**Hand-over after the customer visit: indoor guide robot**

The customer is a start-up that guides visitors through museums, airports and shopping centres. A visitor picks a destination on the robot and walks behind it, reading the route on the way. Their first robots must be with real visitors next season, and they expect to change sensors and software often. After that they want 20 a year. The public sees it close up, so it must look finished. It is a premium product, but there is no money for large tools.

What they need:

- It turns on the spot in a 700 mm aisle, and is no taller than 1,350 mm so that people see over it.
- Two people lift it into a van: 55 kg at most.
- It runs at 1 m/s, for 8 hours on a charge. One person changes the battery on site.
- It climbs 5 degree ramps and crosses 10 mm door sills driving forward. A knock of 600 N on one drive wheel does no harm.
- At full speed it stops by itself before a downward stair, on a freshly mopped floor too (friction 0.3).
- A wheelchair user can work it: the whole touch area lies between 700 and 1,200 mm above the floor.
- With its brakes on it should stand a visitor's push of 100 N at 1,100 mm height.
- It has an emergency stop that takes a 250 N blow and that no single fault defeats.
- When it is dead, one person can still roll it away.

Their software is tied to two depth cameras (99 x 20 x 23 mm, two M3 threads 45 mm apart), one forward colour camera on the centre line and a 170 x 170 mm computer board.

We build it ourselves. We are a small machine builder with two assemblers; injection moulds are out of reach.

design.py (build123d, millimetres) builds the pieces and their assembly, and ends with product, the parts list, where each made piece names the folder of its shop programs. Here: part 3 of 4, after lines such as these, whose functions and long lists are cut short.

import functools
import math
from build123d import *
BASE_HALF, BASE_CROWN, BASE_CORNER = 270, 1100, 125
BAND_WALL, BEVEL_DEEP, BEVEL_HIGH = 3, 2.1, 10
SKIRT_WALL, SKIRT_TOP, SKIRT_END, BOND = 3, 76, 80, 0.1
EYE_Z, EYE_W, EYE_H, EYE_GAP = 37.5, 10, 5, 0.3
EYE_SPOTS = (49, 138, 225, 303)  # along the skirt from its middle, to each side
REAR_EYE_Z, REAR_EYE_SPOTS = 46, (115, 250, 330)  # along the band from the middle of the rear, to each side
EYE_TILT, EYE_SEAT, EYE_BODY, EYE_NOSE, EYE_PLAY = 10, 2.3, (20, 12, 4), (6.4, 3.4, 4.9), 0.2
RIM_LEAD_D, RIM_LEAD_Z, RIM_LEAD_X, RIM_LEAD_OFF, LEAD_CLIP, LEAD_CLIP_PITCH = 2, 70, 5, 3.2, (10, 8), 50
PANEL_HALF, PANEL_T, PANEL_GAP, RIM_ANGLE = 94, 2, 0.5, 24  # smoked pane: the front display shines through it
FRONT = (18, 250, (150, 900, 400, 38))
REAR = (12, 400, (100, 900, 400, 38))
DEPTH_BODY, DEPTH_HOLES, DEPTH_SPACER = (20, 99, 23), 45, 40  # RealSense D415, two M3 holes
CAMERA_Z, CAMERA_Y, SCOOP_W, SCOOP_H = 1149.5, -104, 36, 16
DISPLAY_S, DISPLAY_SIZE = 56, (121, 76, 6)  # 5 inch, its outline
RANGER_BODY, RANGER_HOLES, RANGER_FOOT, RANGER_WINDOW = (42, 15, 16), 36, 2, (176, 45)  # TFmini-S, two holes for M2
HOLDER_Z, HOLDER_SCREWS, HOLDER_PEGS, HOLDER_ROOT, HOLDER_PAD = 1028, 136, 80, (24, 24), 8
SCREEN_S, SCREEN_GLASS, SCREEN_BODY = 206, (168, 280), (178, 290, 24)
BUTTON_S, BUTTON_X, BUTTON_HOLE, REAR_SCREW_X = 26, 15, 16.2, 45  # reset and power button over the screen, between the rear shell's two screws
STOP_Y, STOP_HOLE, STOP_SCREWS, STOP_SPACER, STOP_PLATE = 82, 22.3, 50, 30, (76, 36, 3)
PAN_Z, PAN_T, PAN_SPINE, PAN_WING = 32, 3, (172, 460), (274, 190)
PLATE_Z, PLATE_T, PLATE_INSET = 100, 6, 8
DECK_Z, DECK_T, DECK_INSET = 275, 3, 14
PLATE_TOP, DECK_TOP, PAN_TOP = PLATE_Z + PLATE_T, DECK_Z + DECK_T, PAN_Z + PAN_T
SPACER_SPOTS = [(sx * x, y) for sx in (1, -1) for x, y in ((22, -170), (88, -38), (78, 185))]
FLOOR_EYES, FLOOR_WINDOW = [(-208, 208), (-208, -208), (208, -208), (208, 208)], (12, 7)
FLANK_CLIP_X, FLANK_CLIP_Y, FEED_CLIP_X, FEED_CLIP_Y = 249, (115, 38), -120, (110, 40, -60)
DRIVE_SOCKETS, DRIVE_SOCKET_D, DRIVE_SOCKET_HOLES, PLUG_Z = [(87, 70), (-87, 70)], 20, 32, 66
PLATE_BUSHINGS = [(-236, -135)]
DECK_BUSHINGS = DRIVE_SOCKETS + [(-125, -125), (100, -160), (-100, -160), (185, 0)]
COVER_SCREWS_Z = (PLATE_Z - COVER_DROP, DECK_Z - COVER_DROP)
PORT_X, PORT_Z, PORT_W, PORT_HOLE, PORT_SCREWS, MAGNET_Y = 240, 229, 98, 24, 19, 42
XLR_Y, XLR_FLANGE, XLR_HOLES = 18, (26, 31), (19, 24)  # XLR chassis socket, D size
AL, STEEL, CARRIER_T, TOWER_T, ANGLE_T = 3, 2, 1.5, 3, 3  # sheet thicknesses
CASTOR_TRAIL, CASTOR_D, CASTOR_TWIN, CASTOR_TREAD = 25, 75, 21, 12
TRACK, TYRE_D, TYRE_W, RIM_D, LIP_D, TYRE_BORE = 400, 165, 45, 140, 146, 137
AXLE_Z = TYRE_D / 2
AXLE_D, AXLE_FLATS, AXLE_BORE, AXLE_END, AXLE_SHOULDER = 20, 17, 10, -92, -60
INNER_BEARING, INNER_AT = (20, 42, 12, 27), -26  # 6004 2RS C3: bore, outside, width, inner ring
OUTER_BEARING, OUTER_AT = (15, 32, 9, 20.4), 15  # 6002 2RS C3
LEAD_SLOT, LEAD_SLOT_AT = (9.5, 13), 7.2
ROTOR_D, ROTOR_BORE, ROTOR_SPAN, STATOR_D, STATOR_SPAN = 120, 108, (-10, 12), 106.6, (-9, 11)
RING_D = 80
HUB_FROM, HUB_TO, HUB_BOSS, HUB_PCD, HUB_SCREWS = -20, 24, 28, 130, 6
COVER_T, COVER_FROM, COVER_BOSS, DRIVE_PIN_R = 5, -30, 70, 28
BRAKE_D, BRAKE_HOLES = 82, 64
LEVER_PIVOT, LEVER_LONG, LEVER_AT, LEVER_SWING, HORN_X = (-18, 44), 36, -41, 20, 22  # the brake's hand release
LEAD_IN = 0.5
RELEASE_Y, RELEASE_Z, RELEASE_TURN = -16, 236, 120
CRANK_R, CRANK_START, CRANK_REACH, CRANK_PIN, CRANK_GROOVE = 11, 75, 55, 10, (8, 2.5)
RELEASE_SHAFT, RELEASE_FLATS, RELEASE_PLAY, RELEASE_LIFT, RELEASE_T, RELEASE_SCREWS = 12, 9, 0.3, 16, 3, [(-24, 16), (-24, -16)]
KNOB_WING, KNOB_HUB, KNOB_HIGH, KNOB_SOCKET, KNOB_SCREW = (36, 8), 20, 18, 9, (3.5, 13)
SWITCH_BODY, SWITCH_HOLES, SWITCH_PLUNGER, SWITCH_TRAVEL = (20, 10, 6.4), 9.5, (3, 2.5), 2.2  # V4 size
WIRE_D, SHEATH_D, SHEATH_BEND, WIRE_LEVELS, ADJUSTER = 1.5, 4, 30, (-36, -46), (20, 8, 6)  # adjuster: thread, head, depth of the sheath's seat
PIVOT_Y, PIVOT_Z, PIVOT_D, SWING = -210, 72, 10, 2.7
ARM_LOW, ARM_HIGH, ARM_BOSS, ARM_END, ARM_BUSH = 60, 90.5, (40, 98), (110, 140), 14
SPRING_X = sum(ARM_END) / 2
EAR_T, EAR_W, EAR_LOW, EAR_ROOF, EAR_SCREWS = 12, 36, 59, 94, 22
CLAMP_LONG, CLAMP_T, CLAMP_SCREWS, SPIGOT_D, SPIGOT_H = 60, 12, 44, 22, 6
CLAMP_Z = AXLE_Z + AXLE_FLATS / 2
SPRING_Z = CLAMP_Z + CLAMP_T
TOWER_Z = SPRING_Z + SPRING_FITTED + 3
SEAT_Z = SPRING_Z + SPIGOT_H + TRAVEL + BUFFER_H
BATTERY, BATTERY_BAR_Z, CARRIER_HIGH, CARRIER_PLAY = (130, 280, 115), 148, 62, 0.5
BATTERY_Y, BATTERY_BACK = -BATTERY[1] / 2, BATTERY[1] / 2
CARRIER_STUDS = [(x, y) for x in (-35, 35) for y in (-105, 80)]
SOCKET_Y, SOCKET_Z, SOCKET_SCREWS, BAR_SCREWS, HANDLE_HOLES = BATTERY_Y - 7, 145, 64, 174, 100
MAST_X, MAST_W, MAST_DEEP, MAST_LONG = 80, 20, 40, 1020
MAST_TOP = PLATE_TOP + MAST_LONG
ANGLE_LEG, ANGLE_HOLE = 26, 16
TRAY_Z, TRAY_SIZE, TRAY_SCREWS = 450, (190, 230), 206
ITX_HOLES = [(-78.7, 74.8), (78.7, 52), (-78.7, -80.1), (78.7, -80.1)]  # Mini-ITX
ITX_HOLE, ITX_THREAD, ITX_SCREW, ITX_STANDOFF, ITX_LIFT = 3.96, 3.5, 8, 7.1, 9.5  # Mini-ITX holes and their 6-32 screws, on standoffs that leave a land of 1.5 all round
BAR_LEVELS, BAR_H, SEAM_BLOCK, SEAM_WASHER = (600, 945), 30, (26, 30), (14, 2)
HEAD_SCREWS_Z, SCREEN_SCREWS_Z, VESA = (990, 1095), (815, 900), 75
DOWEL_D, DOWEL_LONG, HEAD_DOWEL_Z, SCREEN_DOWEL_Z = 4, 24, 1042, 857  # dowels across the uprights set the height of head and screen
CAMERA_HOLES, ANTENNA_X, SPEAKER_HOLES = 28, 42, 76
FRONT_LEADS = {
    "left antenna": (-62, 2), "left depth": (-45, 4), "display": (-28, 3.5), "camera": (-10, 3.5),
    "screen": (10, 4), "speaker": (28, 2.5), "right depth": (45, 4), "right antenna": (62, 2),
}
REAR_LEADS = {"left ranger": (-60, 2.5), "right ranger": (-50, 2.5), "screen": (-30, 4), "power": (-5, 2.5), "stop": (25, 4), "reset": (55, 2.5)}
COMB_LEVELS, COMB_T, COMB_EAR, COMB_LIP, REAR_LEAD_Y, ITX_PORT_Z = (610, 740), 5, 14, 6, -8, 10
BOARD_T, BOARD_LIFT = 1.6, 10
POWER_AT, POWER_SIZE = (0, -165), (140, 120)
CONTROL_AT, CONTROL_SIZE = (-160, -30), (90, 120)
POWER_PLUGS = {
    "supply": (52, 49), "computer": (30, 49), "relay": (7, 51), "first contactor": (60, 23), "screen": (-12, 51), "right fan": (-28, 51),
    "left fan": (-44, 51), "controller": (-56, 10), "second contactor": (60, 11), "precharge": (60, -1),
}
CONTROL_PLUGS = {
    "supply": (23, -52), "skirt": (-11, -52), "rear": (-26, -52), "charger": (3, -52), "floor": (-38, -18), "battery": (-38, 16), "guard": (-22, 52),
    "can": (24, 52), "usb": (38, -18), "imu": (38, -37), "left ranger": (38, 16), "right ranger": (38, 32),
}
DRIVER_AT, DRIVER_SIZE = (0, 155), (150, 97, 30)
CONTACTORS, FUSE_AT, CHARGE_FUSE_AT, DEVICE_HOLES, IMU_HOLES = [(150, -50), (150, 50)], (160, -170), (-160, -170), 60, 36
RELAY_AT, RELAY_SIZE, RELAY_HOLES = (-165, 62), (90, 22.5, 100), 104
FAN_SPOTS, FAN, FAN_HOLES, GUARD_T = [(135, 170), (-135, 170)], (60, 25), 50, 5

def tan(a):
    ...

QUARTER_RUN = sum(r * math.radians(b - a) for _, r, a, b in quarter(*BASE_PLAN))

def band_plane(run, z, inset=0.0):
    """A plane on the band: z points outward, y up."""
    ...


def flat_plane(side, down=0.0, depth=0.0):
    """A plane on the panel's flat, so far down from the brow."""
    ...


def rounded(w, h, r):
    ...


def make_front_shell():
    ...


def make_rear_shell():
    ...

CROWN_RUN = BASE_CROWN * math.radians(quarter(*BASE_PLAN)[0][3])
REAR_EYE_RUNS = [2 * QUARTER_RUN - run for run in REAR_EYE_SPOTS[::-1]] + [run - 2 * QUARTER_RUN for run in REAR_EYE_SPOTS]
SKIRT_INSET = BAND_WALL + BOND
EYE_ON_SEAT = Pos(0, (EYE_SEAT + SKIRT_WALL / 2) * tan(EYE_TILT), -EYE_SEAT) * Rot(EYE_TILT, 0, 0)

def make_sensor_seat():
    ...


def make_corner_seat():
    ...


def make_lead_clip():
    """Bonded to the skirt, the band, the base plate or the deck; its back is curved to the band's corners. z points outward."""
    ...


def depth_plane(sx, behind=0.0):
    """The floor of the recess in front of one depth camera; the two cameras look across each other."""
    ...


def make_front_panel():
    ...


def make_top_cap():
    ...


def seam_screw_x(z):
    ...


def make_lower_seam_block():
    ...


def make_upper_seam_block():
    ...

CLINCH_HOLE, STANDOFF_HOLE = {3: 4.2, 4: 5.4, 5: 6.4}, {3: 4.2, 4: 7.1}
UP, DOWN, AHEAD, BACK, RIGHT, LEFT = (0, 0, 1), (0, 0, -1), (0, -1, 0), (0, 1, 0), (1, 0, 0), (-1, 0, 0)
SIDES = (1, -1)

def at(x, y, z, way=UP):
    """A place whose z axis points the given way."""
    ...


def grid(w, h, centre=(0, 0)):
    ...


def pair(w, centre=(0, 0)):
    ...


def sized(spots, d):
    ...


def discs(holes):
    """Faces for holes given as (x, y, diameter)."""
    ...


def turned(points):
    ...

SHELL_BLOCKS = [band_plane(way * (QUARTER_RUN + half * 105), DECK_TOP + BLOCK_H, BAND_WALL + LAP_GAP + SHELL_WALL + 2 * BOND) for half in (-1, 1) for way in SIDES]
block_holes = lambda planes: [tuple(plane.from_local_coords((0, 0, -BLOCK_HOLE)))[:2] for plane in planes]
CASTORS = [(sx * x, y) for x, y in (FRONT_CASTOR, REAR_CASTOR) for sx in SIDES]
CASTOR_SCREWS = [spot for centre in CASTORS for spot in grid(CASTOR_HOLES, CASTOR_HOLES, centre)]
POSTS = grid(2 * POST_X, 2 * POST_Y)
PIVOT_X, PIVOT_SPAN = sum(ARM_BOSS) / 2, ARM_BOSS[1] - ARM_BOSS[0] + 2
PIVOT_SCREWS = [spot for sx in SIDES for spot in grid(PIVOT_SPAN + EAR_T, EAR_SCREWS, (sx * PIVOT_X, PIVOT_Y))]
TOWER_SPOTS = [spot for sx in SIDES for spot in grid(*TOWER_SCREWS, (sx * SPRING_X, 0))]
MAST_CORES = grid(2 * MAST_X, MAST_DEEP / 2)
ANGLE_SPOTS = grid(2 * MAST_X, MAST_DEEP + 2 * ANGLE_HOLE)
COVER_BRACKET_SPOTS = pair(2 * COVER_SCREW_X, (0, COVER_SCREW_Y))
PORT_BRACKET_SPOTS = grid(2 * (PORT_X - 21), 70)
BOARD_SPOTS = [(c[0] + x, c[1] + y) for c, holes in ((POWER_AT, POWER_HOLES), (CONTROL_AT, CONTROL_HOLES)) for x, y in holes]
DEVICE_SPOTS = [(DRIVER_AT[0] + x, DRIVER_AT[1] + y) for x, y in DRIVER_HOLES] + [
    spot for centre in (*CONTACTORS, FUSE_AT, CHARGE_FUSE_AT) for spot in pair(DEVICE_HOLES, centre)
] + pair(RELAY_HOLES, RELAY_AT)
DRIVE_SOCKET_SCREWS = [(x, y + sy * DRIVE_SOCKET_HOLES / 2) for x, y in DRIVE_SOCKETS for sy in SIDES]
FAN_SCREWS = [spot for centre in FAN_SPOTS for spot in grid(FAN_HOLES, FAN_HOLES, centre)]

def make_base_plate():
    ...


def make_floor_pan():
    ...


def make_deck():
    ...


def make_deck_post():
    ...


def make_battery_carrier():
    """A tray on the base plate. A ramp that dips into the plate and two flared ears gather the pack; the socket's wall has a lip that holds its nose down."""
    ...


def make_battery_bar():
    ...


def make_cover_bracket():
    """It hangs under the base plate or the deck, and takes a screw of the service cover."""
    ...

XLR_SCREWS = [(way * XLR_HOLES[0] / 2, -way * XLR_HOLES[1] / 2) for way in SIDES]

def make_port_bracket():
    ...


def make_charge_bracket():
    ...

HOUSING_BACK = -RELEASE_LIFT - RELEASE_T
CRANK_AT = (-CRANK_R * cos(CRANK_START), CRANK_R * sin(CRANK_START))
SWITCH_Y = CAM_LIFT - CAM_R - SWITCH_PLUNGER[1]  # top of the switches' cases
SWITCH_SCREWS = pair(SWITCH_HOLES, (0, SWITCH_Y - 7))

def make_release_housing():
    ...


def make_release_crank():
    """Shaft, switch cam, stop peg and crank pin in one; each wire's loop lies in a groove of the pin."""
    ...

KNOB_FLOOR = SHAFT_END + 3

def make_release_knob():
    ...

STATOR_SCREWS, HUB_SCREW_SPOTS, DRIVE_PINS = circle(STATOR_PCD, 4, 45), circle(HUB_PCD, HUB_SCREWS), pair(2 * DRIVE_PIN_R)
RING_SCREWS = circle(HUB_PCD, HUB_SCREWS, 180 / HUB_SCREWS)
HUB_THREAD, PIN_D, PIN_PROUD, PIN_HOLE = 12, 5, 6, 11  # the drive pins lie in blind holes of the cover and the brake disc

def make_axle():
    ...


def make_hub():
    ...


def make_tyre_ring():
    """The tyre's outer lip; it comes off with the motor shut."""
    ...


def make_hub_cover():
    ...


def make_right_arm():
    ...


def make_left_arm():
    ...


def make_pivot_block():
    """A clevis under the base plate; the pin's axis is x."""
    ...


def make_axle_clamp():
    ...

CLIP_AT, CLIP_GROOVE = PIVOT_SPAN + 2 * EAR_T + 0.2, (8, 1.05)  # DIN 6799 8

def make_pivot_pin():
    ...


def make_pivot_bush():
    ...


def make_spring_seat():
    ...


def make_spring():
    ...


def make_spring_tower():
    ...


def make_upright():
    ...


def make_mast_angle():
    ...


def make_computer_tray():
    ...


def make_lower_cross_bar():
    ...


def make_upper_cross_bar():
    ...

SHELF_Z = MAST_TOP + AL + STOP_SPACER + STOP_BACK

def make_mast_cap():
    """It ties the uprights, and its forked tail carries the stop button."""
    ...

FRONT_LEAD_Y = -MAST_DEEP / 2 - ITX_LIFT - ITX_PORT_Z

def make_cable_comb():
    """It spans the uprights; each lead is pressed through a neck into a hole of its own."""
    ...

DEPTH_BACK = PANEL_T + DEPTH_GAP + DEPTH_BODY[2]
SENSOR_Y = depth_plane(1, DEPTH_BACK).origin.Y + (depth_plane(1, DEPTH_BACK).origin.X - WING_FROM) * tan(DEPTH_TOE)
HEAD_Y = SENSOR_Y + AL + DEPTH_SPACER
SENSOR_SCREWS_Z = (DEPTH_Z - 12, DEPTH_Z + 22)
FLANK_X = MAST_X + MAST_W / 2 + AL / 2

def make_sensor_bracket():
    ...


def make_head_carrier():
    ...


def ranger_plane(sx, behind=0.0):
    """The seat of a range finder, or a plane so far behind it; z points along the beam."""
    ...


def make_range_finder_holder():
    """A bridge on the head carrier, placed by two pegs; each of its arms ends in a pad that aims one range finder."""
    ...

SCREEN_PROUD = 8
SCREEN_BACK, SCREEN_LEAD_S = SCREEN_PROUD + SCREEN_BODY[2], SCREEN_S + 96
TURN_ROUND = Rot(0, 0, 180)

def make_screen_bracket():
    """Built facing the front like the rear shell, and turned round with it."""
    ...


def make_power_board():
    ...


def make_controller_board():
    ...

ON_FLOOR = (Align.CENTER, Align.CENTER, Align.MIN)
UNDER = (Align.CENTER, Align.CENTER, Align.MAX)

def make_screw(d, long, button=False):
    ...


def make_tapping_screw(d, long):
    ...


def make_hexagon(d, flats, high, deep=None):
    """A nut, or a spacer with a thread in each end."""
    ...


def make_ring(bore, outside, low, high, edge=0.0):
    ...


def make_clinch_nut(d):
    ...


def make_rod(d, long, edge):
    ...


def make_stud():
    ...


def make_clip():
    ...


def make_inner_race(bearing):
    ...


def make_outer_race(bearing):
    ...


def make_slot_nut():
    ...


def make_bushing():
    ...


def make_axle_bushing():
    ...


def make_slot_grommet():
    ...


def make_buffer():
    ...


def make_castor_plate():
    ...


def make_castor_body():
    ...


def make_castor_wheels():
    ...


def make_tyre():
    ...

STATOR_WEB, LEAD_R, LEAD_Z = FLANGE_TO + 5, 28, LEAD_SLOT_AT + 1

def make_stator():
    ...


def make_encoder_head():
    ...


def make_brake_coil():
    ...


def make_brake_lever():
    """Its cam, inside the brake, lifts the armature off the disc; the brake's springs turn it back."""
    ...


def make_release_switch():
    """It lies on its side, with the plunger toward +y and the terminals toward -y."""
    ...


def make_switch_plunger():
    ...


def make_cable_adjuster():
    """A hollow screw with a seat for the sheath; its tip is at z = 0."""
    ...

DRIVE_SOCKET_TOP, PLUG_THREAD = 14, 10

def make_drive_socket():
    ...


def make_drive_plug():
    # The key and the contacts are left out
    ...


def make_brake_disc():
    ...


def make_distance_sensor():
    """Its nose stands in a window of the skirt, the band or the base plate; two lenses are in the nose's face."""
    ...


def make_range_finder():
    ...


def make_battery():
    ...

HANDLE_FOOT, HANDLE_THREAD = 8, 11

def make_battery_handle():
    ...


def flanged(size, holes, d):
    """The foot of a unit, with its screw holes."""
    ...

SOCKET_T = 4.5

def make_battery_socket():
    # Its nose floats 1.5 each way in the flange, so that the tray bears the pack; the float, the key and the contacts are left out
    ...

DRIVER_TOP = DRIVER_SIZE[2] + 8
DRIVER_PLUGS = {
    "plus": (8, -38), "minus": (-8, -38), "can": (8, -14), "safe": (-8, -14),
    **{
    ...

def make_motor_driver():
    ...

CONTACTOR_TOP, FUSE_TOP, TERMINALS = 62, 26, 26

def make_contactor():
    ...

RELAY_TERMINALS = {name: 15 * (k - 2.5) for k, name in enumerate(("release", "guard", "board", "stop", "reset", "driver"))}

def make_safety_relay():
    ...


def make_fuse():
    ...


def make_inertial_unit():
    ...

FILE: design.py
def make_fan():
    size, high = FAN
    with BuildPart() as fan:
        add(flanged((size, size, high), grid(FAN_HOLES, FAN_HOLES), 4))
        Hole(size / 2 - 1.5)
        Cylinder(13, high - 2, align=ON_FLOOR)
        with PolarLocations(20.5, 4, 45):
            Box(18, 3, 3, align=ON_FLOOR)
        with Locations((0, 0, high / 2 + 1)), PolarLocations(19, 7):
            Box(16, 1.2, 17, rotation=(40, 0, 0))
    return fan.part


def make_fan_guard():
    size = FAN[0]
    with BuildPart() as guard:
        add(flanged((size, size, GUARD_T), grid(FAN_HOLES, FAN_HOLES), 4))
        Hole(size / 2 - 1.5)
        with BuildSketch(Plane.XY.offset(GUARD_T)):
            for radius in (22, 14, 6):
                Circle(radius + 1)
                Circle(radius - 1, mode=Mode.SUBTRACT)
            Rectangle(size - 2, 2)
            Rectangle(2, size - 2)
        extrude(amount=-2)
    return guard.part


PORT_DEEP = 27


def make_breaker():
    with BuildPart() as breaker:
        add(flanged((2 * PORT_SCREWS + 9, 30, 3), pair(2 * PORT_SCREWS), 3))
        Cylinder(PORT_HOLE / 2 - 0.25, PORT_DEEP, align=UNDER)
        Cylinder(11, 7, align=ON_FLOOR)
        Box(8, 16, 16, align=ON_FLOOR)
    return breaker.part


def make_charge_socket():
    """Female, so that its contacts lie sunk in the insulator."""
    with BuildPart() as socket:
        add(flanged((*XLR_FLANGE, 3), XLR_SCREWS, 3))
        Cylinder(PORT_HOLE / 2 - 0.25, PORT_DEEP, align=UNDER)
        add(make_ring(15.8, 19.2, -14, 3), mode=Mode.SUBTRACT)
        with Locations((4, 0, 3), (-4, 0, 3), (0, -4, 3)):
            Hole(2.5 / 2, 14)
    return socket.part


ITX = 170
COMPUTER_PORTS = {name: x for name, (x, _) in FRONT_LEADS.items()}
LOWER_PORTS = {"usb": -40, "power": REAR_LEADS["power"][0], "supply": 30}


def make_computer():
    with BuildPart() as computer:
        with BuildSketch():
            RectangleRounded(ITX, ITX, 3)
            add(discs(sized(ITX_HOLES, ITX_HOLE)), mode=Mode.SUBTRACT)
        extrude(amount=BOARD_T)
        with Locations(*[(x, ITX / 2 - 9, BOARD_T) for x in COMPUTER_PORTS.values()], *[(x, 9 - ITX / 2, BOARD_T) for x in LOWER_PORTS.values()]):
            Box(14, 18, 16, align=ON_FLOOR)
        with Locations((0, -2, BOARD_T)):
            Box(110, 100, 8, align=ON_FLOOR)
            with GridLocations(9, 0, 13, 1):
                Box(2, 100, 42, align=ON_FLOOR)
        with Locations((0, -2, BOARD_T + 42)):
            Box(92, 92, 14, align=ON_FLOOR)  # its cooler's fan in a shroud
    return computer.part


SPEAKER = (62, 50, 26)


def make_speaker():
    with BuildPart() as speaker:
        add(flanged((SPEAKER_HOLES + 12, 16, 3), pair(SPEAKER_HOLES), 4))
        with Locations((0, 16, 0)):
            Box(*SPEAKER, align=ON_FLOOR)
        with Locations((0, 16, SPEAKER[2])):
            Cone(8, 21, 6, align=UNDER, mode=Mode.SUBTRACT)
    return speaker.part


def make_antenna():
    return turned([(0, -9), (6, -9, 0.5), (6, 0), (11, 0), (11, 12), (8, 45, 2), (0, 45)])


def make_camera():
    tip = HEAD_Y - CAMERA_Y - 0.5
    with BuildPart() as camera:
        with Locations((0, 0, 6)):
            Box(CAMERA_HOLES + 5, CAMERA_HOLES + 5, BOARD_T, align=ON_FLOOR)
            Box(18, 18, 10, align=ON_FLOOR)
            Box(10, 7, 7, align=UNDER)  # plug
        add(turned([(0, 16), (14, 16), (14, 22), (12, 22), (12, tip - 6), (9, tip - 3), (9, tip, 0.4), (7.5, tip), (6, tip - 1), (0, tip - 0.3)]))  # M12 x 0.5 lens
        with Locations(*grid(CAMERA_HOLES, CAMERA_HOLES)):
            Cylinder(2.2, 6, align=ON_FLOOR)
            Hole(2 / 2, 6.5)
            Cylinder(2 / 2, 6.5, align=ON_FLOOR, mode=Mode.SUBTRACT)
    return camera.part


def make_depth_camera():
    w, long, deep = DEPTH_BODY
    with BuildPart() as camera:
        extrude(rounded(w, long, w / 2), deep, dir=UP)
        with BuildSketch(Plane.XY.offset(deep)):
            with Locations((0, 36), (0, 19), (0, -36)):
                Circle(4.5)
                Circle(2.5, mode=Mode.SUBTRACT)
            with Locations((0, -12.5)):
                SlotOverall(20, 11, rotation=90)
        extrude(amount=-1, mode=Mode.SUBTRACT)
        with Locations(*[at(0, sy * DEPTH_HOLES / 2, 0, DOWN) for sy in SIDES]):
            Hole(3 / 2, 4)
    return camera.part


def make_display():
    with BuildPart() as display:
        Box(*DISPLAY_SIZE, align=UNDER)
        with Locations((COMPUTER_PORTS["display"], 0, -DISPLAY_SIZE[2])):
            Box(20, 14, 7, align=UNDER)  # socket
    return display.part


def make_screen():
    with BuildPart() as screen:
        extrude(rounded(*SCREEN_GLASS, 4), SCREEN_PROUD, dir=DOWN)
        extrude(Plane.XY.offset(-SCREEN_PROUD) * rounded(*SCREEN_BODY[:2], 6), SCREEN_BODY[2], dir=DOWN)
        with Locations((0, SCREEN_S - SCREEN_LEAD_S, -SCREEN_BACK)):
            Box(90, 24, 9, align=UNDER)  # sockets
        with Locations(*[at(x, y, -SCREEN_BACK, DOWN) for x, y in grid(VESA, VESA)]):
            Hole(4 / 2, 7)
    return screen.part


STOP_DEEP, BUTTON_DEEP, BUTTON_D = 40, 26, 16


def make_push_button():
    return turned([(0, -BUTTON_DEEP), (13, -BUTTON_DEEP), (13, -12), (BUTTON_D, -12, 0.5), (BUTTON_D, 0), (19, 0), (19, 1.5, 0.5), (12, 1.5), (12, 2.5, 0.4), (0, 2.5)])


def make_stop_button():
    return turned(
        [
            (0, -STOP_DEEP), (19, -STOP_DEEP), (19, -14), (22, -14, 1), (22, 0), (30, 0), (30, 5, 1), (20, 5), (20, 11), (38, 13), (38, 20, 2),
            (22, 23), (0, 23.5),
        ]
    )


# ================================================================ Places
HANDS = (("right", 1), ("left", -1))
WHEELS = [Location(Plane((sx * TRACK / 2, 0, AXLE_Z), x_dir=(0, sx, 0), z_dir=(sx, 0, 0))) for sx in SIDES]
HALF_TURNS = (Rot(0, 0, 0), TURN_ROUND)
PORTS = [turn * at(PORT_X, 0, PORT_Z, RIGHT) for turn in HALF_TURNS]

CHARGE_SOCKET, RELEASE = PORTS[1] * Pos(XLR_Y, 0, 0), PORTS[1] * Pos(RELEASE_Y, RELEASE_Z - PORT_Z, 0)
SWITCHES = [RELEASE * Pos(0, 0, HOUSING_BACK - SWITCH_BODY[2] * (k + 0.5)) for k in range(2)]
ADJUSTERS = [RELEASE * at(-CRANK_REACH, 0, z, LEFT) for z in WIRE_LEVELS]
BATTERY_SOCKET = at(0, SOCKET_Y, SOCKET_Z, AHEAD)
BATTERY_BAR = at(0, BATTERY_BACK, BATTERY_BAR_Z, BACK)
COMPUTER = at(0, -MAST_DEEP / 2 - ITX_LIFT, TRAY_Z, AHEAD)
SPEAKER_AT = TURN_ROUND * at(0, -MAST_DEEP / 2 - AL, BAR_LEVELS[0], AHEAD)
CAMERA = at(0, HEAD_Y, CAMERA_Z, AHEAD)
DEPTH_CAMERAS = [Location(depth_plane(sx, DEPTH_BACK)) for sx in SIDES]
RANGERS = [Location(ranger_plane(sx)) for sx in SIDES]
DISPLAY = Location(flat_plane(FRONT, DISPLAY_S, PANEL_T + BOND))
SCREEN, STOP = TURN_ROUND * Location(flat_plane(REAR, SCREEN_S)), at(0, STOP_Y, SHELF_Z)
BUTTONS = [TURN_ROUND * Location(flat_plane(REAR, BUTTON_S)) * Pos(-sx * BUTTON_X, 0, 0) for sx in SIDES]
# The rim sensors' windows as (run, height), from the rear left round the front to the rear right
EYE_CHAIN = sorted([(way * run, EYE_Z) for run in EYE_SPOTS for way in SIDES] + [(run, REAR_EYE_Z) for run in REAR_EYE_RUNS])
on_skirt = lambda run: abs(run) < QUARTER_RUN - SKIRT_END
on_corner = lambda run: CROWN_RUN < run % QUARTER_RUN < QUARTER_RUN - CROWN_RUN
wall_plane = lambda run, z: band_plane(run, z, (SKIRT_INSET + SKIRT_WALL if on_skirt(run) else BAND_WALL) + BOND)
EYE_SEATS = [wall_plane(run, z) for run, z in EYE_CHAIN]
RIM_EYES = [Location(seat) * EYE_ON_SEAT for seat in EYE_SEATS]
# The lead clips between each two neighbours
CLIP_SPANS = [
    [a + (b - a) * k / count for k in range(1, count)]
    for (a, _), (b, _) in zip(EYE_CHAIN, EYE_CHAIN[1:]) for count in [max(round((b - a) / LEAD_CLIP_PITCH), 2)]
]
CLIP_RUNS = [run for span in CLIP_SPANS for run in span]
FLANK_CLIPS = [at(x, y, PLATE_TOP + BOND, DOWN) * Rot(0, 0, 90) for far in FLANK_CLIP_Y for x, y in grid(2 * FLANK_CLIP_X, 2 * far)]
FEED_CLIPS = [at(FEED_CLIP_X, y, DECK_Z - BOND) * Rot(0, 0, 90) for y in FEED_CLIP_Y]
BOARD_Z = DECK_Z + BOARD_LIFT
# Screws in the slots of the uprights, as places on the profile's face
ANGLE_SEATS = [at(sx * MAST_X, sy * MAST_DEEP / 2, DECK_TOP + ANGLE_HOLE, (0, sy, 0)) for sy in SIDES for sx in SIDES]
TRAY_SEATS = [at(x, -MAST_DEEP / 2, z, AHEAD) for x, z in grid(2 * MAST_X, TRAY_SCREWS, (0, TRAY_Z))]
BAR_SEATS = [at(sx * MAST_X, MAST_DEEP / 2, z, BACK) for z in BAR_LEVELS for sx in SIDES]
HEAD_SEATS, SCREEN_SEATS = (
    [at(sx * (MAST_X + MAST_W / 2), y, z, (sx, 0, 0)) for sx in SIDES for z in levels]
    for y, levels in ((-MAST_DEEP / 4, HEAD_SCREWS_Z), (MAST_DEEP / 4, SCREEN_SCREWS_Z))
)
COMB_SEATS = [at(sx * MAST_X, -MAST_DEEP / 2, z, AHEAD) for z in COMB_LEVELS for sx in SIDES]
SLOT_SEATS = ANGLE_SEATS + TRAY_SEATS + BAR_SEATS + HEAD_SEATS + SCREEN_SEATS + COMB_SEATS
PANEL_SPOTS = pair(2 * REAR_SCREW_X, (0, SCREEN_S - BUTTON_S))
SEAM_SEATS = [at(sx * seam_screw_x(z), MAST_DEEP / 2, z, BACK) for z in BAR_LEVELS for sx in SIDES]


def copies(shape, places, lift=0.0):
    return [place * Pos(0, 0, lift) * shape for place in places]


def level(spots, z, way=UP):
    return [at(x, y, z, way) for x, y in spots]


def on(places, spots, z=0.0, way=UP):
    """The same spots on each of several places."""
    return [place * spot for place in places for spot in level(spots, z, way)]


# ================================================================ Cables
def spot(place, x=0.0, y=0.0, z=0.0):
    return tuple((place * Pos(x, y, z)).position)


def cable(d, colour, points, riding=(), bend=3.5, end="frame"):
    """A cable along straight runs, with bends of so many diameters; its first points and its end ride on the given bodies."""
    points, way = [Vector(*p) for p in points], lambda a, b: (b - a).normalized()
    marks = [(0, points[0], way(*points[:2]))]
    for k in range(1, len(points) - 1):
        before, after = way(points[k - 1], points[k]), way(points[k], points[k + 1])
        reach = bend * d * tan(before.get_angle(after) / 2)
        marks += [(k, points[k] - before * reach, before), (k, points[k] + after * reach, after)][: 2 if reach > 0.5 else 1]
    marks.append((len(points), points[-1], way(*points[-2:])))
    bodies = dict(enumerate(riding)) | {len(points): end}
    return {
        "d": d, "finish": f"{colour} rubber",
        "through": [[bodies.get(k, "frame"), [round(v, 2) for v in p], [round(v, 3) for v in t]] for k, p, t in marks],
    }


def rise(point, z):
    """From a socket straight up or down to a height."""
    return [point, (point[0], point[1], z)]


def drop(point, z):
    return rise(point, z)[::-1]


def plugs_on(centre, plugs, z):
    return {name: (centre[0] + x, centre[1] + y, z) for name, (x, y) in plugs.items()}


POWER, CONTROL = plugs_on(POWER_AT, POWER_PLUGS, BOARD_Z + BOARD_T), plugs_on(CONTROL_AT, CONTROL_PLUGS, BOARD_Z + BOARD_T)
DRIVER = plugs_on(DRIVER_AT, DRIVER_PLUGS, DECK_TOP + DRIVER_TOP)
RELAY = plugs_on(RELAY_AT, {name: (x, 0) for name, x in RELAY_TERMINALS.items()}, DECK_TOP + RELAY_SIZE[2])
LOWER = {name: spot(COMPUTER, x, -ITX / 2, ITX_PORT_Z) for name, x in LOWER_PORTS.items()}
RIGHT_WAY, LEFT_WAY, SENSOR_WAY, MAIN_WAY, CHARGE_WAY, BREAKER_WAY = DECK_BUSHINGS
PHASE_LANES, ENCODER_LANE = [(-2.5, 0), (-1.1, 1.9), (-1.1, -1.9)], (1.6, 0)  # side by side in the axle's bore


def riser(way, dx, dy, *heights):
    """Points of a lead that passes a bushing, off its middle."""
    return [(way[0] + dx, way[1] + dy, z) for z in heights]


def supply_leads():
    fuse_out, fuse_in, charge_out, charge_in = ((x, y, DECK_TOP + FUSE_TOP) for x, y in pair(TERMINALS, FUSE_AT) + pair(TERMINALS, CHARGE_FUSE_AT))
    live, first_out, switched, second_in = ((x, y, DECK_TOP + CONTACTOR_TOP) for centre in CONTACTORS for x, y in pair(TERMINALS, centre))
    plus, minus, charge_plus, charge_minus, gauge = (spot(BATTERY_SOCKET, x, y, 17) for x, y in ((14, 5), (4, -5), (-14, 5), (-14, -5), (-4, 5)))
    inlet_plus, inlet_minus, inhibit = (spot(CHARGE_SOCKET, x, y, -PORT_DEEP) for x, y in ((4, 0), (-4, 0), (0, -4)))
    supply_minus, supply_plus = ((x, y, BOARD_Z + BOARD_T) for x, y in pair(3.96, POWER["supply"]))
    poles = [(PORT_X - PORT_DEEP, y, PORT_Z) for y in (4, -4)]
    ahead = lambda pin, far, x: [pin, (pin[0], pin[1] - far, pin[2]), (x, pin[1] - far, pin[2])]
    yield cable(4.5, "red", [*ahead(plus, 20, 65), *riser(MAIN_WAY, -3.5, 0, 200, 350), *drop(fuse_in, 350)])
    yield cable(4.5, "red", [*rise(fuse_out, 345), (220, -60, 345), (220, 4, 345), *riser(BREAKER_WAY, 0, 4, 345, PORT_Z), poles[0]])
    yield cable(4.5, "red", [poles[1], *riser(BREAKER_WAY, 0, -4, PORT_Z, 372), *drop(live, 372)])
    yield cable(4.5, "red", [*rise(first_out, 372), *drop(second_in, 372)])
    yield cable(4.5, "red", [*rise(switched, 385), (switched[0], DRIVER["plus"][1], 385), *drop(DRIVER["plus"], 385)])
    yield cable(4.5, "black", [*ahead(minus, 26, 80), *riser(MAIN_WAY, 3.5, 0, 190, 325), (112, -90, 398), (112, 95, 398), *drop(DRIVER["minus"], 398)])
    yield cable(3, "red", [*rise((live[0], live[1] - 4, live[2]), 360), *drop(supply_plus, 360)])
    yield cable(3, "black", [*rise((DRIVER["minus"][0] + 4, *DRIVER["minus"][1:]), 340), (20, 85, 335), (56, 50, 325), (56, -80, 325), *drop(supply_minus, 325)])
    yield cable(2, "red", [*rise(POWER["precharge"], 352), (122, -20, 352), *drop((switched[0], switched[1] - 4, switched[2]), 352)])
    yield cable(2.5, "red", [inlet_plus, (-196, *inlet_plus[1:]), (-196, -70, PORT_Z), *riser(SENSOR_WAY, -4.5, 0, PORT_Z, 325), *drop(charge_in, 325)])
    yield cable(2.5, "red", [*rise(charge_out, 335), *riser(CHARGE_WAY, -3.5, 0, 335, 200), *ahead(charge_plus, 14, -65)[::-1]])
    yield cable(2.5, "black", [inlet_minus, (-184, *inlet_minus[1:]), (-184, -70, 210), (-120, -150, 150), *ahead(charge_minus, 14, -80)[::-1]])
    yield cable(2, "grey", [inhibit, (-190, *inhibit[1:]), (-190, -70, 222), *riser(SENSOR_WAY, 0, 5.5, 222, 312), *drop(CONTROL["charger"], 312)])
    yield cable(2.5, "blue", [*ahead(gauge, 22, -65), *riser(CHARGE_WAY, 3.5, 0, 200, 362), *drop(CONTROL["battery"], 362)])
    yield cable(4, "grey", [*rise(POWER["computer"], 312), *drop(LOWER["supply"], 312)])
    yield cable(3, "grey", [*rise(POWER["controller"], 322), *drop(CONTROL["supply"], 322)])
    for (hand, sx), (x, y) in zip(HANDS, FAN_SPOTS):
        plug, z = POWER[f"{hand} fan"], 305 + 3 * sx
        yield cable(2, "grey", [*rise(plug, z), (plug[0], 92, z), (x, 98, 295), (x, y - FAN[0] / 2, 295)])


def stop_leads():
    first, second = ((x, y - 28, DECK_TOP + 42) for x, y in CONTACTORS)
    reset, switch = ([spot(place, z=-BUTTON_DEEP - more) for more in (20, 0)] for place in BUTTONS)
    stop, interlock = spot(STOP, z=-STOP_DEEP), spot(RELEASE, 0, SWITCH_Y - SWITCH_BODY[1] - 4, HOUSING_BACK - SWITCH_BODY[2])
    yield cable(3, "grey", [*rise(POWER["first contactor"], first[2]), (first[0] - 20, -120, first[2]), (first[0], -110, first[2]), first])
    yield cable(3, "grey", [*rise(POWER["second contactor"], 308), (85, -140, 308), (118, -80, 308), (118, -12, 308), (second[0], 0, second[2]), second])
    yield cable(3.5, "yellow", [*rise(POWER["relay"], 342), (-100, -88, 378), (RELAY["board"][0], 20, 398), *drop(RELAY["board"], 398)])
    yield cable(3, "yellow", [*rise(CONTROL["guard"], 410), *drop(RELAY["guard"], 410)])
    yield cable(3, "yellow", [*rise(RELAY["driver"], 408), *drop(DRIVER["safe"], 408)])
    way = [(-190, 70, 194), (-105, 100, 212), *riser(LEFT_WAY, 2, 5.5, 226, 330), (-110, 92, 345), (-150, 85, 440)]
    yield cable(2.5, "yellow", [*rise(interlock, 192), *way, *drop(RELAY["release"], 440)])
    # The leads of the three buttons hang in a loop, so that the stop well and the rear shell come off before they are unplugged
    for name, colour, start, end in (
        ("stop", "yellow", [*rise(RELAY["stop"], 428), (-45, 38, 428)], [(0, 60, 1000), (0, STOP_Y, 1050), stop]),
        ("reset", "yellow", [*rise(RELAY["reset"], 416), (-30, 38, 416)], [(BUTTON_X, 56, 1000), *reset]),
        ("power", "grey", rise(LOWER["power"], 322), [(-BUTTON_X, 56, 1000), *switch]),
    ):
        x, d = REAR_LEADS[name]
        foot = start[-1][2] + 40 * (name != "power")
        yield cable(d, colour, [*start, (x, REAR_LEAD_Y, foot), (x, REAR_LEAD_Y, 1090), (x, 24, 1090), (x, 24, 1000), *end])


def drive_leads():
    for (hand, sx), wheel, way, adjuster, wire_z in zip(HANDS, WHEELS, DRIVE_SOCKETS, ADJUSTERS, WIRE_LEVELS):
        arm = [f"{hand} arm"]
        for (u, v), d, colour in [(lane, 2.2, "orange") for lane in PHASE_LANES] + [(ENCODER_LANE, 2.5, "blue")]:
            inside = [spot(wheel, u, LEAD_R, LEAD_Z - v), spot(wheel, u, v, LEAD_Z - v), spot(wheel, u, v, AXLE_END)]
            bow = [(sx * (66 + sx * u), sx * u, AXLE_Z + v), (sx * (58 + sx * u), 38 + v, 48 + v)]
            yield cable(d, colour, [*inside, *bow, *riser(way, u, -v, 48 + v, PLUG_Z)], arm * 3)
        for what, d, colour, dx, dy, top in (("motor", 7, "orange", -3, -2, 348), ("encoder", 2.5, "blue", 3.5, 3.5, 360)):
            yield cable(d, colour, [*riser(way, sx * dx, dy, PLATE_TOP + DRIVE_SOCKET_TOP, top), *drop(DRIVER[f"{hand} {what}"], top)])
        plug = spot(wheel, 0, BRAKE_D / 2 + 4, AXLE_SHOULDER + 12)
        yield cable(2.5, "grey", [*rise(plug, 200), *riser(way, sx * 4.5, -2, 210, 368), *drop(DRIVER[f"{hand} brake"], 368)], arm * 2)
        # Bowden cable: the sheath stands between the brake's horn and the adjuster; the wire runs on to the lever and the crank pin
        # The wire's nipple in the lever and its swaged loop round the pin are left out
        tip, horn, bow = (spot(wheel, x, LEVER_PIVOT[1] + LEVER_LONG, LEVER_AT) for x in (LEVER_PIVOT[0] + 4.5, HORN_X, 70))
        seat, out = (spot(adjuster, z=z) for z in (ADJUSTER[0] + ADJUSTER[1] - ADJUSTER[2], 75 + 6 * sx))
        over = [(150, bow[1], 245), (135, out[1], 245)] if sx > 0 else [(*bow[:2], out[2]), (-126, *out[1:])]
        yield cable(SHEATH_D, "black", [horn, bow, *over, out, seat], arm, SHEATH_BEND / SHEATH_D)
        wire = [tip, horn, bow, *over, out, spot(adjuster), spot(RELEASE, *CRANK_AT, wire_z)]
        yield cable(WIRE_D, "grey", wire, [f"{hand} brake lever", *arm], SHEATH_BEND / WIRE_D, "release knob") | {"finish": "steel"}


def mast_leads():
    port = {name: spot(COMPUTER, x, ITX / 2, ITX_PORT_Z) for name, x in COMPUTER_PORTS.items()}
    climb = lambda name, z, *onward: cable(FRONT_LEADS[name][1], "black", [*rise(port[name], z), *onward])
    video, supply = (spot(SCREEN, -x, SCREEN_S - SCREEN_LEAD_S, -SCREEN_BACK - 9) for x in (COMPUTER_PORTS["screen"], REAR_LEADS["screen"][0]))
    display, speaker = spot(DISPLAY, COMPUTER_PORTS["display"], 0, -DISPLAY_SIZE[2] - 7), spot(SPEAKER_AT, -8, 16 + SPEAKER[1] / 2, 13)
    x, d = REAR_LEADS["screen"]
    yield cable(d, "grey", [*rise(POWER["screen"], 320), (x, REAR_LEAD_Y, 320), (x, REAR_LEAD_Y, supply[2] - 25), supply])
    yield climb("screen", video[2] - 35, video)
    # The front display's lead hangs in a loop too
    yield climb("display", 1100, (-58, FRONT_LEAD_Y, 1100), (-58, FRONT_LEAD_Y, 980), (-48, -68, 980), (-48, -68, display[2] - 15), display)
    yield climb("camera", 1000, (0, FRONT_LEAD_Y, 1060), (0, FRONT_LEAD_Y, CAMERA_Z), spot(CAMERA, z=-1))
    yield climb("speaker", 672, *drop(speaker, 672))
    for (hand, sx), depth in zip(HANDS, DEPTH_CAMERAS):
        yield climb(f"{hand} depth", 780, *drop(spot(depth, 0, -DEPTH_BODY[1] / 2, DEPTH_BODY[2] / 2), 870))
        yield climb(f"{hand} antenna", 780, *drop((sx * ANTENNA_X, 0, MAST_TOP + AL - 9), 850))


def sensor_leads():
    yield cable(3.5, "blue", [*rise(CONTROL["usb"], 330), *drop(LOWER["usb"], 330)])
    yield cable(3, "blue", [*rise(CONTROL["can"], 324), (-108, 40, 324), (-108, 110, 380), *drop(DRIVER["can"], 380)])
    yield cable(2.5, "blue", [*rise(CONTROL["imu"], 312), (-92, -66, 312), (-66, -64, 292), (-25, -62, 292), (0, -45, DECK_TOP + 8), (0, -15, DECK_TOP + 8)])
    for (hand, sx), ranger in zip(HANDS, RANGERS):
        (x, d), z = REAR_LEADS[f"{hand} ranger"], 330 + 3 * sx
        socket = [spot(ranger, 0, -RANGER_BODY[1] / 2 - more, 5) for more in (20, 0)]
        head = [(x, REAR_LEAD_Y, 860), (x, -22, 890), (sx * 54, -22, 920), *drop(socket[0], 950), socket[1]]
        yield cable(d, "blue", [*rise(CONTROL[f"{hand} ranger"], z), (-100, 33, z), (x, 33, z), (x, REAR_LEAD_Y, z), *head])

    # The rim sensors hang on one line, which the controller feeds through the base plate on the left: to the rear left three, and to the other eleven
    lead = functools.partial(cable, RIM_LEAD_D, "blue")
    clipped = lambda runs: [spot(Location(wall_plane(run, RIM_LEAD_Z)), x, 0, -RIM_LEAD_OFF) for run in runs for x in (-8, 8)]
    groove = lambda k, sx, z=RIM_LEAD_Z: rise(spot(Location(EYE_SEATS[k]), sx * RIM_LEAD_X, EYE_BODY[1] / 2 + 0.9, -RIM_LEAD_OFF), z)
    fed = len(REAR_EYE_SPOTS) - 1
    for k, span in enumerate(CLIP_SPANS):
        if k != fed:
            yield lead([*groove(k, 1), *clipped(span), *groove(k + 1, -1)[::-1]])
    for name, start, low, lane, top in (
        ("rear", [*groove(fed, 1), *clipped(CLIP_SPANS[fed])], 78, (0, 3), 338), ("skirt", groove(fed + 1, -1), 88, (0, -3), 345),
    ):
        yield lead([*start, *riser(PLATE_BUSHINGS[0], *lane, low, 190 + lane[1]), *riser(SENSOR_WAY, 0, lane[1] - 2.5, 190 + lane[1], top), *drop(CONTROL[name], top)])

    # The floor sensors' line lies on the base plate; their sockets face the middle
    x, y = FLOOR_EYES[-1]
    z, socket = PLATE_TOP + EYE_BODY[2] / 2, y - EYE_BODY[1] / 2
    outer, inner = ([(x + way * RIM_LEAD_X, socket - more, z) for more in (0, 12)] for way in SIDES)
    flank = [*outer, (FLANK_CLIP_X, FLANK_CLIP_Y[0] + 15, PLATE_TOP + BOND + RIM_LEAD_OFF)]
    feed = [spot(FEED_CLIPS[0], 15, 0, -RIM_LEAD_OFF), spot(FEED_CLIPS[-1], -15, 0, -RIM_LEAD_OFF)]
    front = [(u, -v, w) for u, v, w in (*inner, (186, socket - 12, z), (160, 222, z + 3), (125, 240, z + 6))]
    for sx in SIDES:
        yield lead([(sx * u, v, w) for u, v, w in flank] + [(sx * u, -v, w) for u, v, w in flank[::-1]])
    yield lead(front + [(-u, v, w) for u, v, w in front[::-1]])
    yield lead([*[(-u, v, w) for u, v, w in inner], (-170, 175, 258), *feed, *riser(SENSOR_WAY, 5, 0, 258, 352), *drop(CONTROL["floor"], 352)])


if __name__ == "__main__":
    cap, button = make_screw, functools.partial(make_screw, button=True)
    across = lambda x, y, z, inward=False: [at(sx * x, y, z, (-sx if inward else sx, 0, 0)) for sx in SIDES]
    pins = across(PIVOT_X + PIVOT_SPAN / 2 + EAR_T, PIVOT_Y, PIVOT_Z, True)
    sensor_spots = [(0, z) for z in SENSOR_SCREWS_Z]
    upright_face = [at(0, 0, 0, AHEAD)]
    carrier_nuts = on([BATTERY_SOCKET], pair(SOCKET_SCREWS), -CARRIER_T, DOWN) + on([BATTERY_BAR], pair(BAR_SCREWS), -CARRIER_T, DOWN)
    dowels = [place for z in (HEAD_DOWEL_Z, SCREEN_DOWEL_Z) for place in across(FLANK_X + AL / 2, 0, z, True)]
    port_screws = on(PORTS[:1], pair(2 * PORT_SCREWS), 3) + on([CHARGE_SOCKET], XLR_SCREWS, 3)
    seats = lambda corner: [Location(seat) for seat, (run, _) in zip(EYE_SEATS, EYE_CHAIN) if on_corner(run) == corner]
    floor_eyes = [at(x, y, PLATE_TOP, DOWN) * HALF_TURNS[y < 0] for x, y in FLOOR_EYES]
    holder_seats = [at(x, HEAD_Y, HOLDER_Z, BACK) for x, _ in pair(HOLDER_SCREWS)]
    stop_spots = pair(STOP_SCREWS, (0, STOP_Y))
    deck_nuts = level(DEVICE_SPOTS + FAN_SCREWS, DECK_Z, DOWN) + level(COVER_BRACKET_SPOTS + PORT_BRACKET_SPOTS, DECK_TOP)
    assembly = Compound(children=[
        Pos(0, 0, PLATE_Z) * make_base_plate(),  # Base plate-1
        *copies(make_castor_plate(), level(CASTORS, PLATE_Z)),  # Castor plate
        *copies(make_castor_body(), level(CASTORS, PLATE_Z)),  # Castor body
        *copies(make_castor_wheels(), level([(x, y - CASTOR_TRAIL) for x, y in CASTORS], CASTOR_D / 2, RIGHT)),  # Castor wheels
        *copies(cap(5, 10), level(CASTOR_SCREWS, PLATE_Z - 2.5, DOWN)),  # Castor screw
        *copies(make_axle(), WHEELS),  # Axle
        *copies(make_axle_bushing(), WHEELS, AXLE_END),  # Axle bushing
        *copies(make_slot_grommet(), on(WHEELS, [(0, AXLE_D / 2 + 1)], LEAD_SLOT_AT, AHEAD)),  # Slot grommet
        *copies(make_stator(), WHEELS),  # Stator
        *copies(cap(4, 10), on(WHEELS, STATOR_SCREWS, STATOR_WEB)),  # Stator screw
        *copies(make_encoder_head(), WHEELS),  # Encoder head
        *copies(make_inner_race(INNER_BEARING), WHEELS, INNER_AT),  # Inner bearing inner ring
        *copies(make_outer_race(INNER_BEARING), WHEELS, INNER_AT),  # Inner bearing outer ring
        *copies(make_inner_race(OUTER_BEARING), WHEELS, OUTER_AT),  # Outer bearing inner ring
        *copies(make_outer_race(OUTER_BEARING), WHEELS, OUTER_AT),  # Outer bearing outer ring
        *copies(make_hub(), WHEELS),  # Hub
        *copies(make_ring(ROTOR_BORE, ROTOR_D - 0.1, *ROTOR_SPAN, LEAD_IN), WHEELS),  # Rotor
        *copies(make_ring(RING_D - 12, RING_D - 0.1, OUTER_AT - 3, OUTER_AT, 0.4), WHEELS),  # Encoder ring
        *copies(make_tyre(), WHEELS),  # Tyre
        *copies(make_tyre_ring(), WHEELS, TYRE_W / 2),  # Tyre ring
        *copies(button(4, 10), on(WHEELS, RING_SCREWS, TYRE_W / 2 + AL)),  # Ring screw
        *copies(make_hub_cover(), WHEELS),  # Hub cover
        *copies(make_rod(PIN_D, 16, 0.5), on(WHEELS, DRIVE_PINS, COVER_FROM - PIN_PROUD)),  # Drive pin
        *copies(cap(4, 14), on(WHEELS, HUB_SCREW_SPOTS, HUB_FROM - COVER_T, DOWN)),  # Hub screw
        *copies(make_brake_coil(), WHEELS),  # Brake coil
        *copies(make_brake_disc(), WHEELS),  # Brake disc
        *copies(make_brake_lever(), WHEELS),  # Brake lever
        *copies(cap(4, 40), on(WHEELS, pair(BRAKE_HOLES), ARM_END[0] - TRACK / 2, DOWN)),  # Brake screw
        make_right_arm(),  # Right arm-1
        make_left_arm(),  # Left arm-1
        *copies(make_pivot_bush(), across(ARM_BOSS[0], PIVOT_Y, PIVOT_Z) + across(ARM_BOSS[1], PIVOT_Y, PIVOT_Z, True)),  # Pivot bush
        *copies(make_pivot_block(), level(pair(2 * PIVOT_X, (0, PIVOT_Y)), PIVOT_Z)),  # Pivot block
        *copies(make_pivot_pin(), pins),  # Pivot pin
        *copies(make_clip(), pins, CLIP_AT),  # Pin clip
        *copies(cap(6, 16), level(PIVOT_SCREWS, PLATE_TOP)),  # Pivot screw
        *copies(make_axle_clamp(), level(pair(2 * SPRING_X), CLAMP_Z)),  # Axle clamp
        *copies(cap(6, 25), level(grid(2 * SPRING_X, CLAMP_SCREWS), SPRING_Z)),  # Clamp screw
        *copies(make_spring(), level(pair(2 * SPRING_X), SPRING_Z)),  # Spring
        *copies(make_spring_seat(), level(pair(2 * SPRING_X), SEAT_Z)),  # Spring seat
        *copies(make_spring_tower(), level(pair(2 * SPRING_X), PLATE_TOP)),  # Spring tower
        *copies(make_buffer(), level(pair(2 * SPRING_X), SEAT_Z, DOWN) + level(pair(2 * SPRING_X), PAN_TOP)),  # Buffer
        *copies(cap(4, 40), level(pair(2 * SPRING_X), TOWER_Z + TOWER_T)),  # Seat screw
        *copies(cap(5, 10), level(TOWER_SPOTS, PLATE_TOP + TOWER_T)),  # Tower screw
        *copies(make_drive_socket(), level(DRIVE_SOCKETS, PLATE_TOP)),  # Drive socket
        *copies(cap(4, 8), level(DRIVE_SOCKET_SCREWS, PLATE_TOP + 3)),  # Drive socket screw
        *copies(make_drive_plug(), level(DRIVE_SOCKETS, PLATE_TOP)),  # Drive plug
        Pos(0, 0, PAN_Z) * make_floor_pan(),  # Floor pan-1
        *copies(button(4, 8), level(pair(2 * SPRING_X), PAN_Z, DOWN)),  # Buffer screw
        *copies(make_hexagon(5, 8, PLATE_Z - PAN_TOP, 12), level(SPACER_SPOTS, PAN_TOP)),  # Pan spacer
        *copies(cap(5, 16), level(SPACER_SPOTS, PLATE_TOP)),  # Spacer screw
        *copies(button(5, 12), level(SPACER_SPOTS, PAN_Z, DOWN)),  # Pan screw
        *copies(make_sensor_seat(), seats(False)),  # Sensor seat
        *copies(make_corner_seat(), seats(True)),  # Corner seat
        *copies(make_distance_sensor(), RIM_EYES + floor_eyes),  # Distance sensor
        *copies(make_lead_clip(), [Location(wall_plane(run, RIM_LEAD_Z)) for run in CLIP_RUNS] + FLANK_CLIPS + FEED_CLIPS),  # Lead clip
        Pos(0, 0, PLATE_TOP) * make_battery_carrier(),  # Battery carrier-1
        *copies(make_stud(), level(CARRIER_STUDS, PLATE_TOP + CARRIER_T, DOWN)),  # Carrier stud
        *copies(make_hexagon(4, 7, 3.2), level(CARRIER_STUDS, PLATE_Z, DOWN)),  # Carrier nut
        *copies(make_clinch_nut(4), carrier_nuts + deck_nuts + on([SPEAKER_AT], pair(SPEAKER_HOLES), -AL, DOWN)),  # Clinch nut M4
        *copies(make_clinch_nut(3), level(pair(IMU_HOLES), DECK_Z, DOWN) + on(PORTS[:1], pair(2 * PORT_SCREWS), -STEEL, DOWN)),  # Clinch nut M3

        BATTERY_SOCKET * make_battery_socket(),  # Battery socket-1
        *copies(cap(4, 8), on([BATTERY_SOCKET], pair(SOCKET_SCREWS), SOCKET_T)),  # Socket screw
        Pos(0, BATTERY_Y, PLATE_TOP + CARRIER_T) * make_battery(),  # Battery-1
        BATTERY_BAR * make_battery_bar(),  # Battery bar-1
        BATTERY_BAR * Pos(0, 0, AL) * make_battery_handle(),  # Battery handle-1
        *copies(cap(5, 20), on([BATTERY_BAR], pair(HANDLE_HOLES), AL + HANDLE_FOOT)),  # Handle screw
        *copies(cap(4, 8), on([BATTERY_BAR], pair(BAR_SCREWS), AL)),  # Battery screw
        *copies(make_deck_post(), level(POSTS, PLATE_TOP)),  # Deck post
        *copies(cap(6, 16), level(POSTS, PLATE_Z, DOWN) + level(POSTS, DECK_TOP)),  # Post screw
        Pos(0, 0, DECK_Z) * make_deck(),  # Deck-1
        *copies(make_clinch_nut(5), level(ANGLE_SPOTS + block_holes(SHELL_BLOCKS), DECK_Z, DOWN)),  # Clinch nut M5
        *copies(cap(5, 8), level(block_holes(SHELL_BLOCKS), DECK_TOP)),  # Peg screw
        *copies(make_ring(3, STANDOFF_HOLE[3], 0, BOARD_LIFT), level(BOARD_SPOTS, DECK_Z)),  # Board standoff
        *copies(make_bushing(), level(PLATE_BUSHINGS, PLATE_TOP) + level(DECK_BUSHINGS, DECK_TOP)),  # Cable bushing
        *copies(make_cover_bracket(), [Pos(0, 0, PLATE_Z), Pos(0, 0, DECK_Z)]),  # Cover bracket
        *copies(make_ring(4, STANDOFF_HOLE[4], 0, 8), [at(0, BASE_HALF - BAND_WALL - 8, z, BACK) for z in COVER_SCREWS_Z]),  # Cover standoff
        Pos(0, 0, DECK_Z) * make_port_bracket(),  # Port bracket-1
        TURN_ROUND * Pos(0, 0, DECK_Z) * make_charge_bracket(),  # Charge bracket-1
        *copies(cap(4, 8), level(COVER_BRACKET_SPOTS, PLATE_Z - STEEL, DOWN) + level(COVER_BRACKET_SPOTS + PORT_BRACKET_SPOTS, DECK_Z - STEEL, DOWN)),  # Bracket screw
        PORTS[0] * make_breaker(),  # Breaker-1
        CHARGE_SOCKET * make_charge_socket(),  # Charge socket-1
        *copies(make_ring(4, STANDOFF_HOLE[4], 0, RELEASE_LIFT), on([RELEASE], RELEASE_SCREWS, 0, DOWN)),  # Release standoff
        RELEASE * make_release_housing(),  # Release housing-1
        *copies(cap(4, 10), on([RELEASE], RELEASE_SCREWS, HOUSING_BACK, DOWN)),  # Release screw
        RELEASE * make_release_crank(),  # Release crank-1
        RELEASE * make_release_knob(),  # Release knob-1
        RELEASE * Pos(0, 0, KNOB_FLOOR) * make_tapping_screw(*KNOB_SCREW),  # Knob screw-1
        *copies(make_release_switch(), SWITCHES),  # Release switch
        *copies(make_switch_plunger(), SWITCHES),  # Switch plunger
        *copies(cap(2, 16), on(SWITCHES[1:], SWITCH_SCREWS, -SWITCH_BODY[2] / 2, DOWN)),  # Switch screw
        *copies(make_cable_adjuster(), ADJUSTERS),  # Cable adjuster
        *copies(make_hexagon(5, 8, 2.5), ADJUSTERS, 2 * RELEASE_T),  # Adjuster nut
        *copies(cap(3, 8), port_screws),  # Port screw
        Pos(*POWER_AT, BOARD_Z) * make_power_board(),  # Power board-1
        Pos(*CONTROL_AT, BOARD_Z) * make_controller_board(),  # Controller board-1
        *copies(cap(3, 6), level(BOARD_SPOTS, BOARD_Z + BOARD_T)),  # Board screw
        Pos(*DRIVER_AT, DECK_TOP) * make_motor_driver(),  # Motor driver-1
        *copies(make_contactor(), level(CONTACTORS, DECK_TOP)),  # Contactor
        Pos(*RELAY_AT, DECK_TOP) * make_safety_relay(),  # Safety relay-1
        Pos(*FUSE_AT, DECK_TOP) * make_fuse(),  # Main fuse-1
        Pos(*CHARGE_FUSE_AT, DECK_TOP) * make_fuse(),  # Charge fuse-1
        *copies(cap(4, 8), level(DEVICE_SPOTS, DECK_TOP + 3)),  # Device screw
        Pos(0, 0, DECK_TOP) * make_inertial_unit(),  # Inertial unit-1
        *copies(cap(3, 8), level(pair(IMU_HOLES), DECK_TOP + 3)),  # Inertial unit screw
        *copies(make_fan(), level(FAN_SPOTS, DECK_TOP)),  # Fan
        *copies(make_fan_guard(), level(FAN_SPOTS, DECK_TOP + FAN[1])),  # Fan guard
        *copies(cap(4, 35), level(FAN_SCREWS, DECK_TOP + FAN[1] + GUARD_T)),  # Fan screw
        *copies(make_upright(), level(pair(2 * MAST_X), PLATE_TOP)),  # Upright
        *copies(cap(5, 16), level(MAST_CORES, PLATE_Z, DOWN)),  # Upright screw
        *copies(make_rod(DOWEL_D, DOWEL_LONG, 0.4), dowels),  # Dowel
        *copies(make_slot_nut(), SLOT_SEATS),  # Slot nut
        *copies(cap(5, 8), SLOT_SEATS, AL),  # Slot screw
        *copies(make_mast_angle(), [turn * Pos(x, MAST_DEEP / 2, DECK_TOP) for turn in HALF_TURNS for x, _ in pair(2 * MAST_X)]),  # Mast angle
        *copies(cap(5, 10), level(ANGLE_SPOTS, DECK_TOP + ANGLE_T)),  # Angle screw
        at(0, -MAST_DEEP / 2, TRAY_Z, AHEAD) * make_computer_tray(),  # Computer tray-1
        *copies(make_ring(ITX_THREAD, ITX_STANDOFF, 0, ITX_LIFT), on([COMPUTER], ITX_HOLES, -ITX_LIFT)),  # Computer standoff
        COMPUTER * make_computer(),  # Computer-1
        *copies(button(ITX_THREAD, ITX_SCREW), on([COMPUTER], ITX_HOLES, BOARD_T)),  # Computer screw
        *copies(make_cable_comb(), [Pos(0, 0, z) for z in COMB_LEVELS]),  # Cable comb
        Pos(0, MAST_DEEP / 2, BAR_LEVELS[0]) * make_lower_cross_bar(),  # Lower cross bar-1
        Pos(0, MAST_DEEP / 2, BAR_LEVELS[1]) * make_upper_cross_bar(),  # Upper cross bar-1
        SPEAKER_AT * make_speaker(),  # Speaker-1
        *copies(cap(4, 8), on([SPEAKER_AT], pair(SPEAKER_HOLES), 3)),  # Speaker screw
        Pos(0, 0, MAST_TOP) * make_mast_cap(),  # Mast cap-1
        *copies(cap(5, 12), level(MAST_CORES, MAST_TOP + AL)),  # Cap screw
        *copies(make_antenna(), level(pair(2 * ANTENNA_X), MAST_TOP + AL)),  # Antenna
        *copies(make_hexagon(6, 10, 3), level(pair(2 * ANTENNA_X), MAST_TOP, DOWN)),  # Antenna nut
        *copies(make_hexagon(4, 7, STOP_SPACER, 10), level(stop_spots, MAST_TOP + AL)),  # Stop spacer
        *copies(cap(4, 10), level(stop_spots, MAST_TOP, DOWN)),  # Stop spacer screw
        make_head_carrier(),  # Head carrier-1
        CAMERA * make_camera(),  # Camera-1
        *copies(cap(2, 8), on([CAMERA], grid(CAMERA_HOLES, CAMERA_HOLES), -AL, DOWN)),  # Camera screw
        make_sensor_bracket(),  # Sensor bracket-1
        *copies(make_depth_camera(), DEPTH_CAMERAS),  # Depth camera
        *copies(cap(3, 6), on(DEPTH_CAMERAS, [(0, sy * DEPTH_HOLES / 2) for sy in SIDES], -AL, DOWN)),  # Depth camera screw
        *copies(make_hexagon(4, 7, DEPTH_SPACER, 10), on(upright_face, sensor_spots, -HEAD_Y)),  # Sensor spacer
        *copies(cap(4, 10), on(upright_face, sensor_spots, -SENSOR_Y) + on(upright_face, sensor_spots, -HEAD_Y - AL, DOWN)),  # Sensor screw
        make_range_finder_holder(),  # Range finder holder-1
        *copies(cap(4, 10), holder_seats, AL),  # Holder screw
        *copies(make_ring(2, 3, -4, 0), on(RANGERS, pair(RANGER_HOLES))),  # Range finder insert
        *copies(make_range_finder(), RANGERS),  # Range finder
        *copies(cap(2, 6), on(RANGERS, pair(RANGER_HOLES), RANGER_FOOT)),  # Range finder screw
        TURN_ROUND * make_screen_bracket(),  # Screen bracket-1
        SCREEN * make_screen(),  # Screen-1
        *copies(cap(4, 8), on([SCREEN], grid(VESA, VESA) + PANEL_SPOTS, -SCREEN_BACK - AL, DOWN)),  # Screen screw
        *copies(make_hexagon(4, 7, SCREEN_BACK - PANEL_T, 10), on([SCREEN], PANEL_SPOTS, -SCREEN_BACK)),  # Panel standoff
        make_front_shell(),  # Front shell-1
        make_front_panel(),  # Front panel-1
        make_top_cap(),  # Top cap-1
        DISPLAY * make_display(),  # Front display-1
        *copies(make_lower_seam_block(), HALF_TURNS),  # Lower seam block
        *copies(make_upper_seam_block(), HALF_TURNS),  # Upper seam block
        *copies(make_ring(4, 5, -8, 0), SEAM_SEATS + holder_seats),  # Insert
        *copies(make_ring(4.3, SEAM_WASHER[0], 0, SEAM_WASHER[1]), SEAM_SEATS, AL),  # Seam washer
        *copies(cap(4, 12), SEAM_SEATS, AL + SEAM_WASHER[1]),  # Seam screw
        TURN_ROUND * make_rear_shell(),  # Rear shell-1
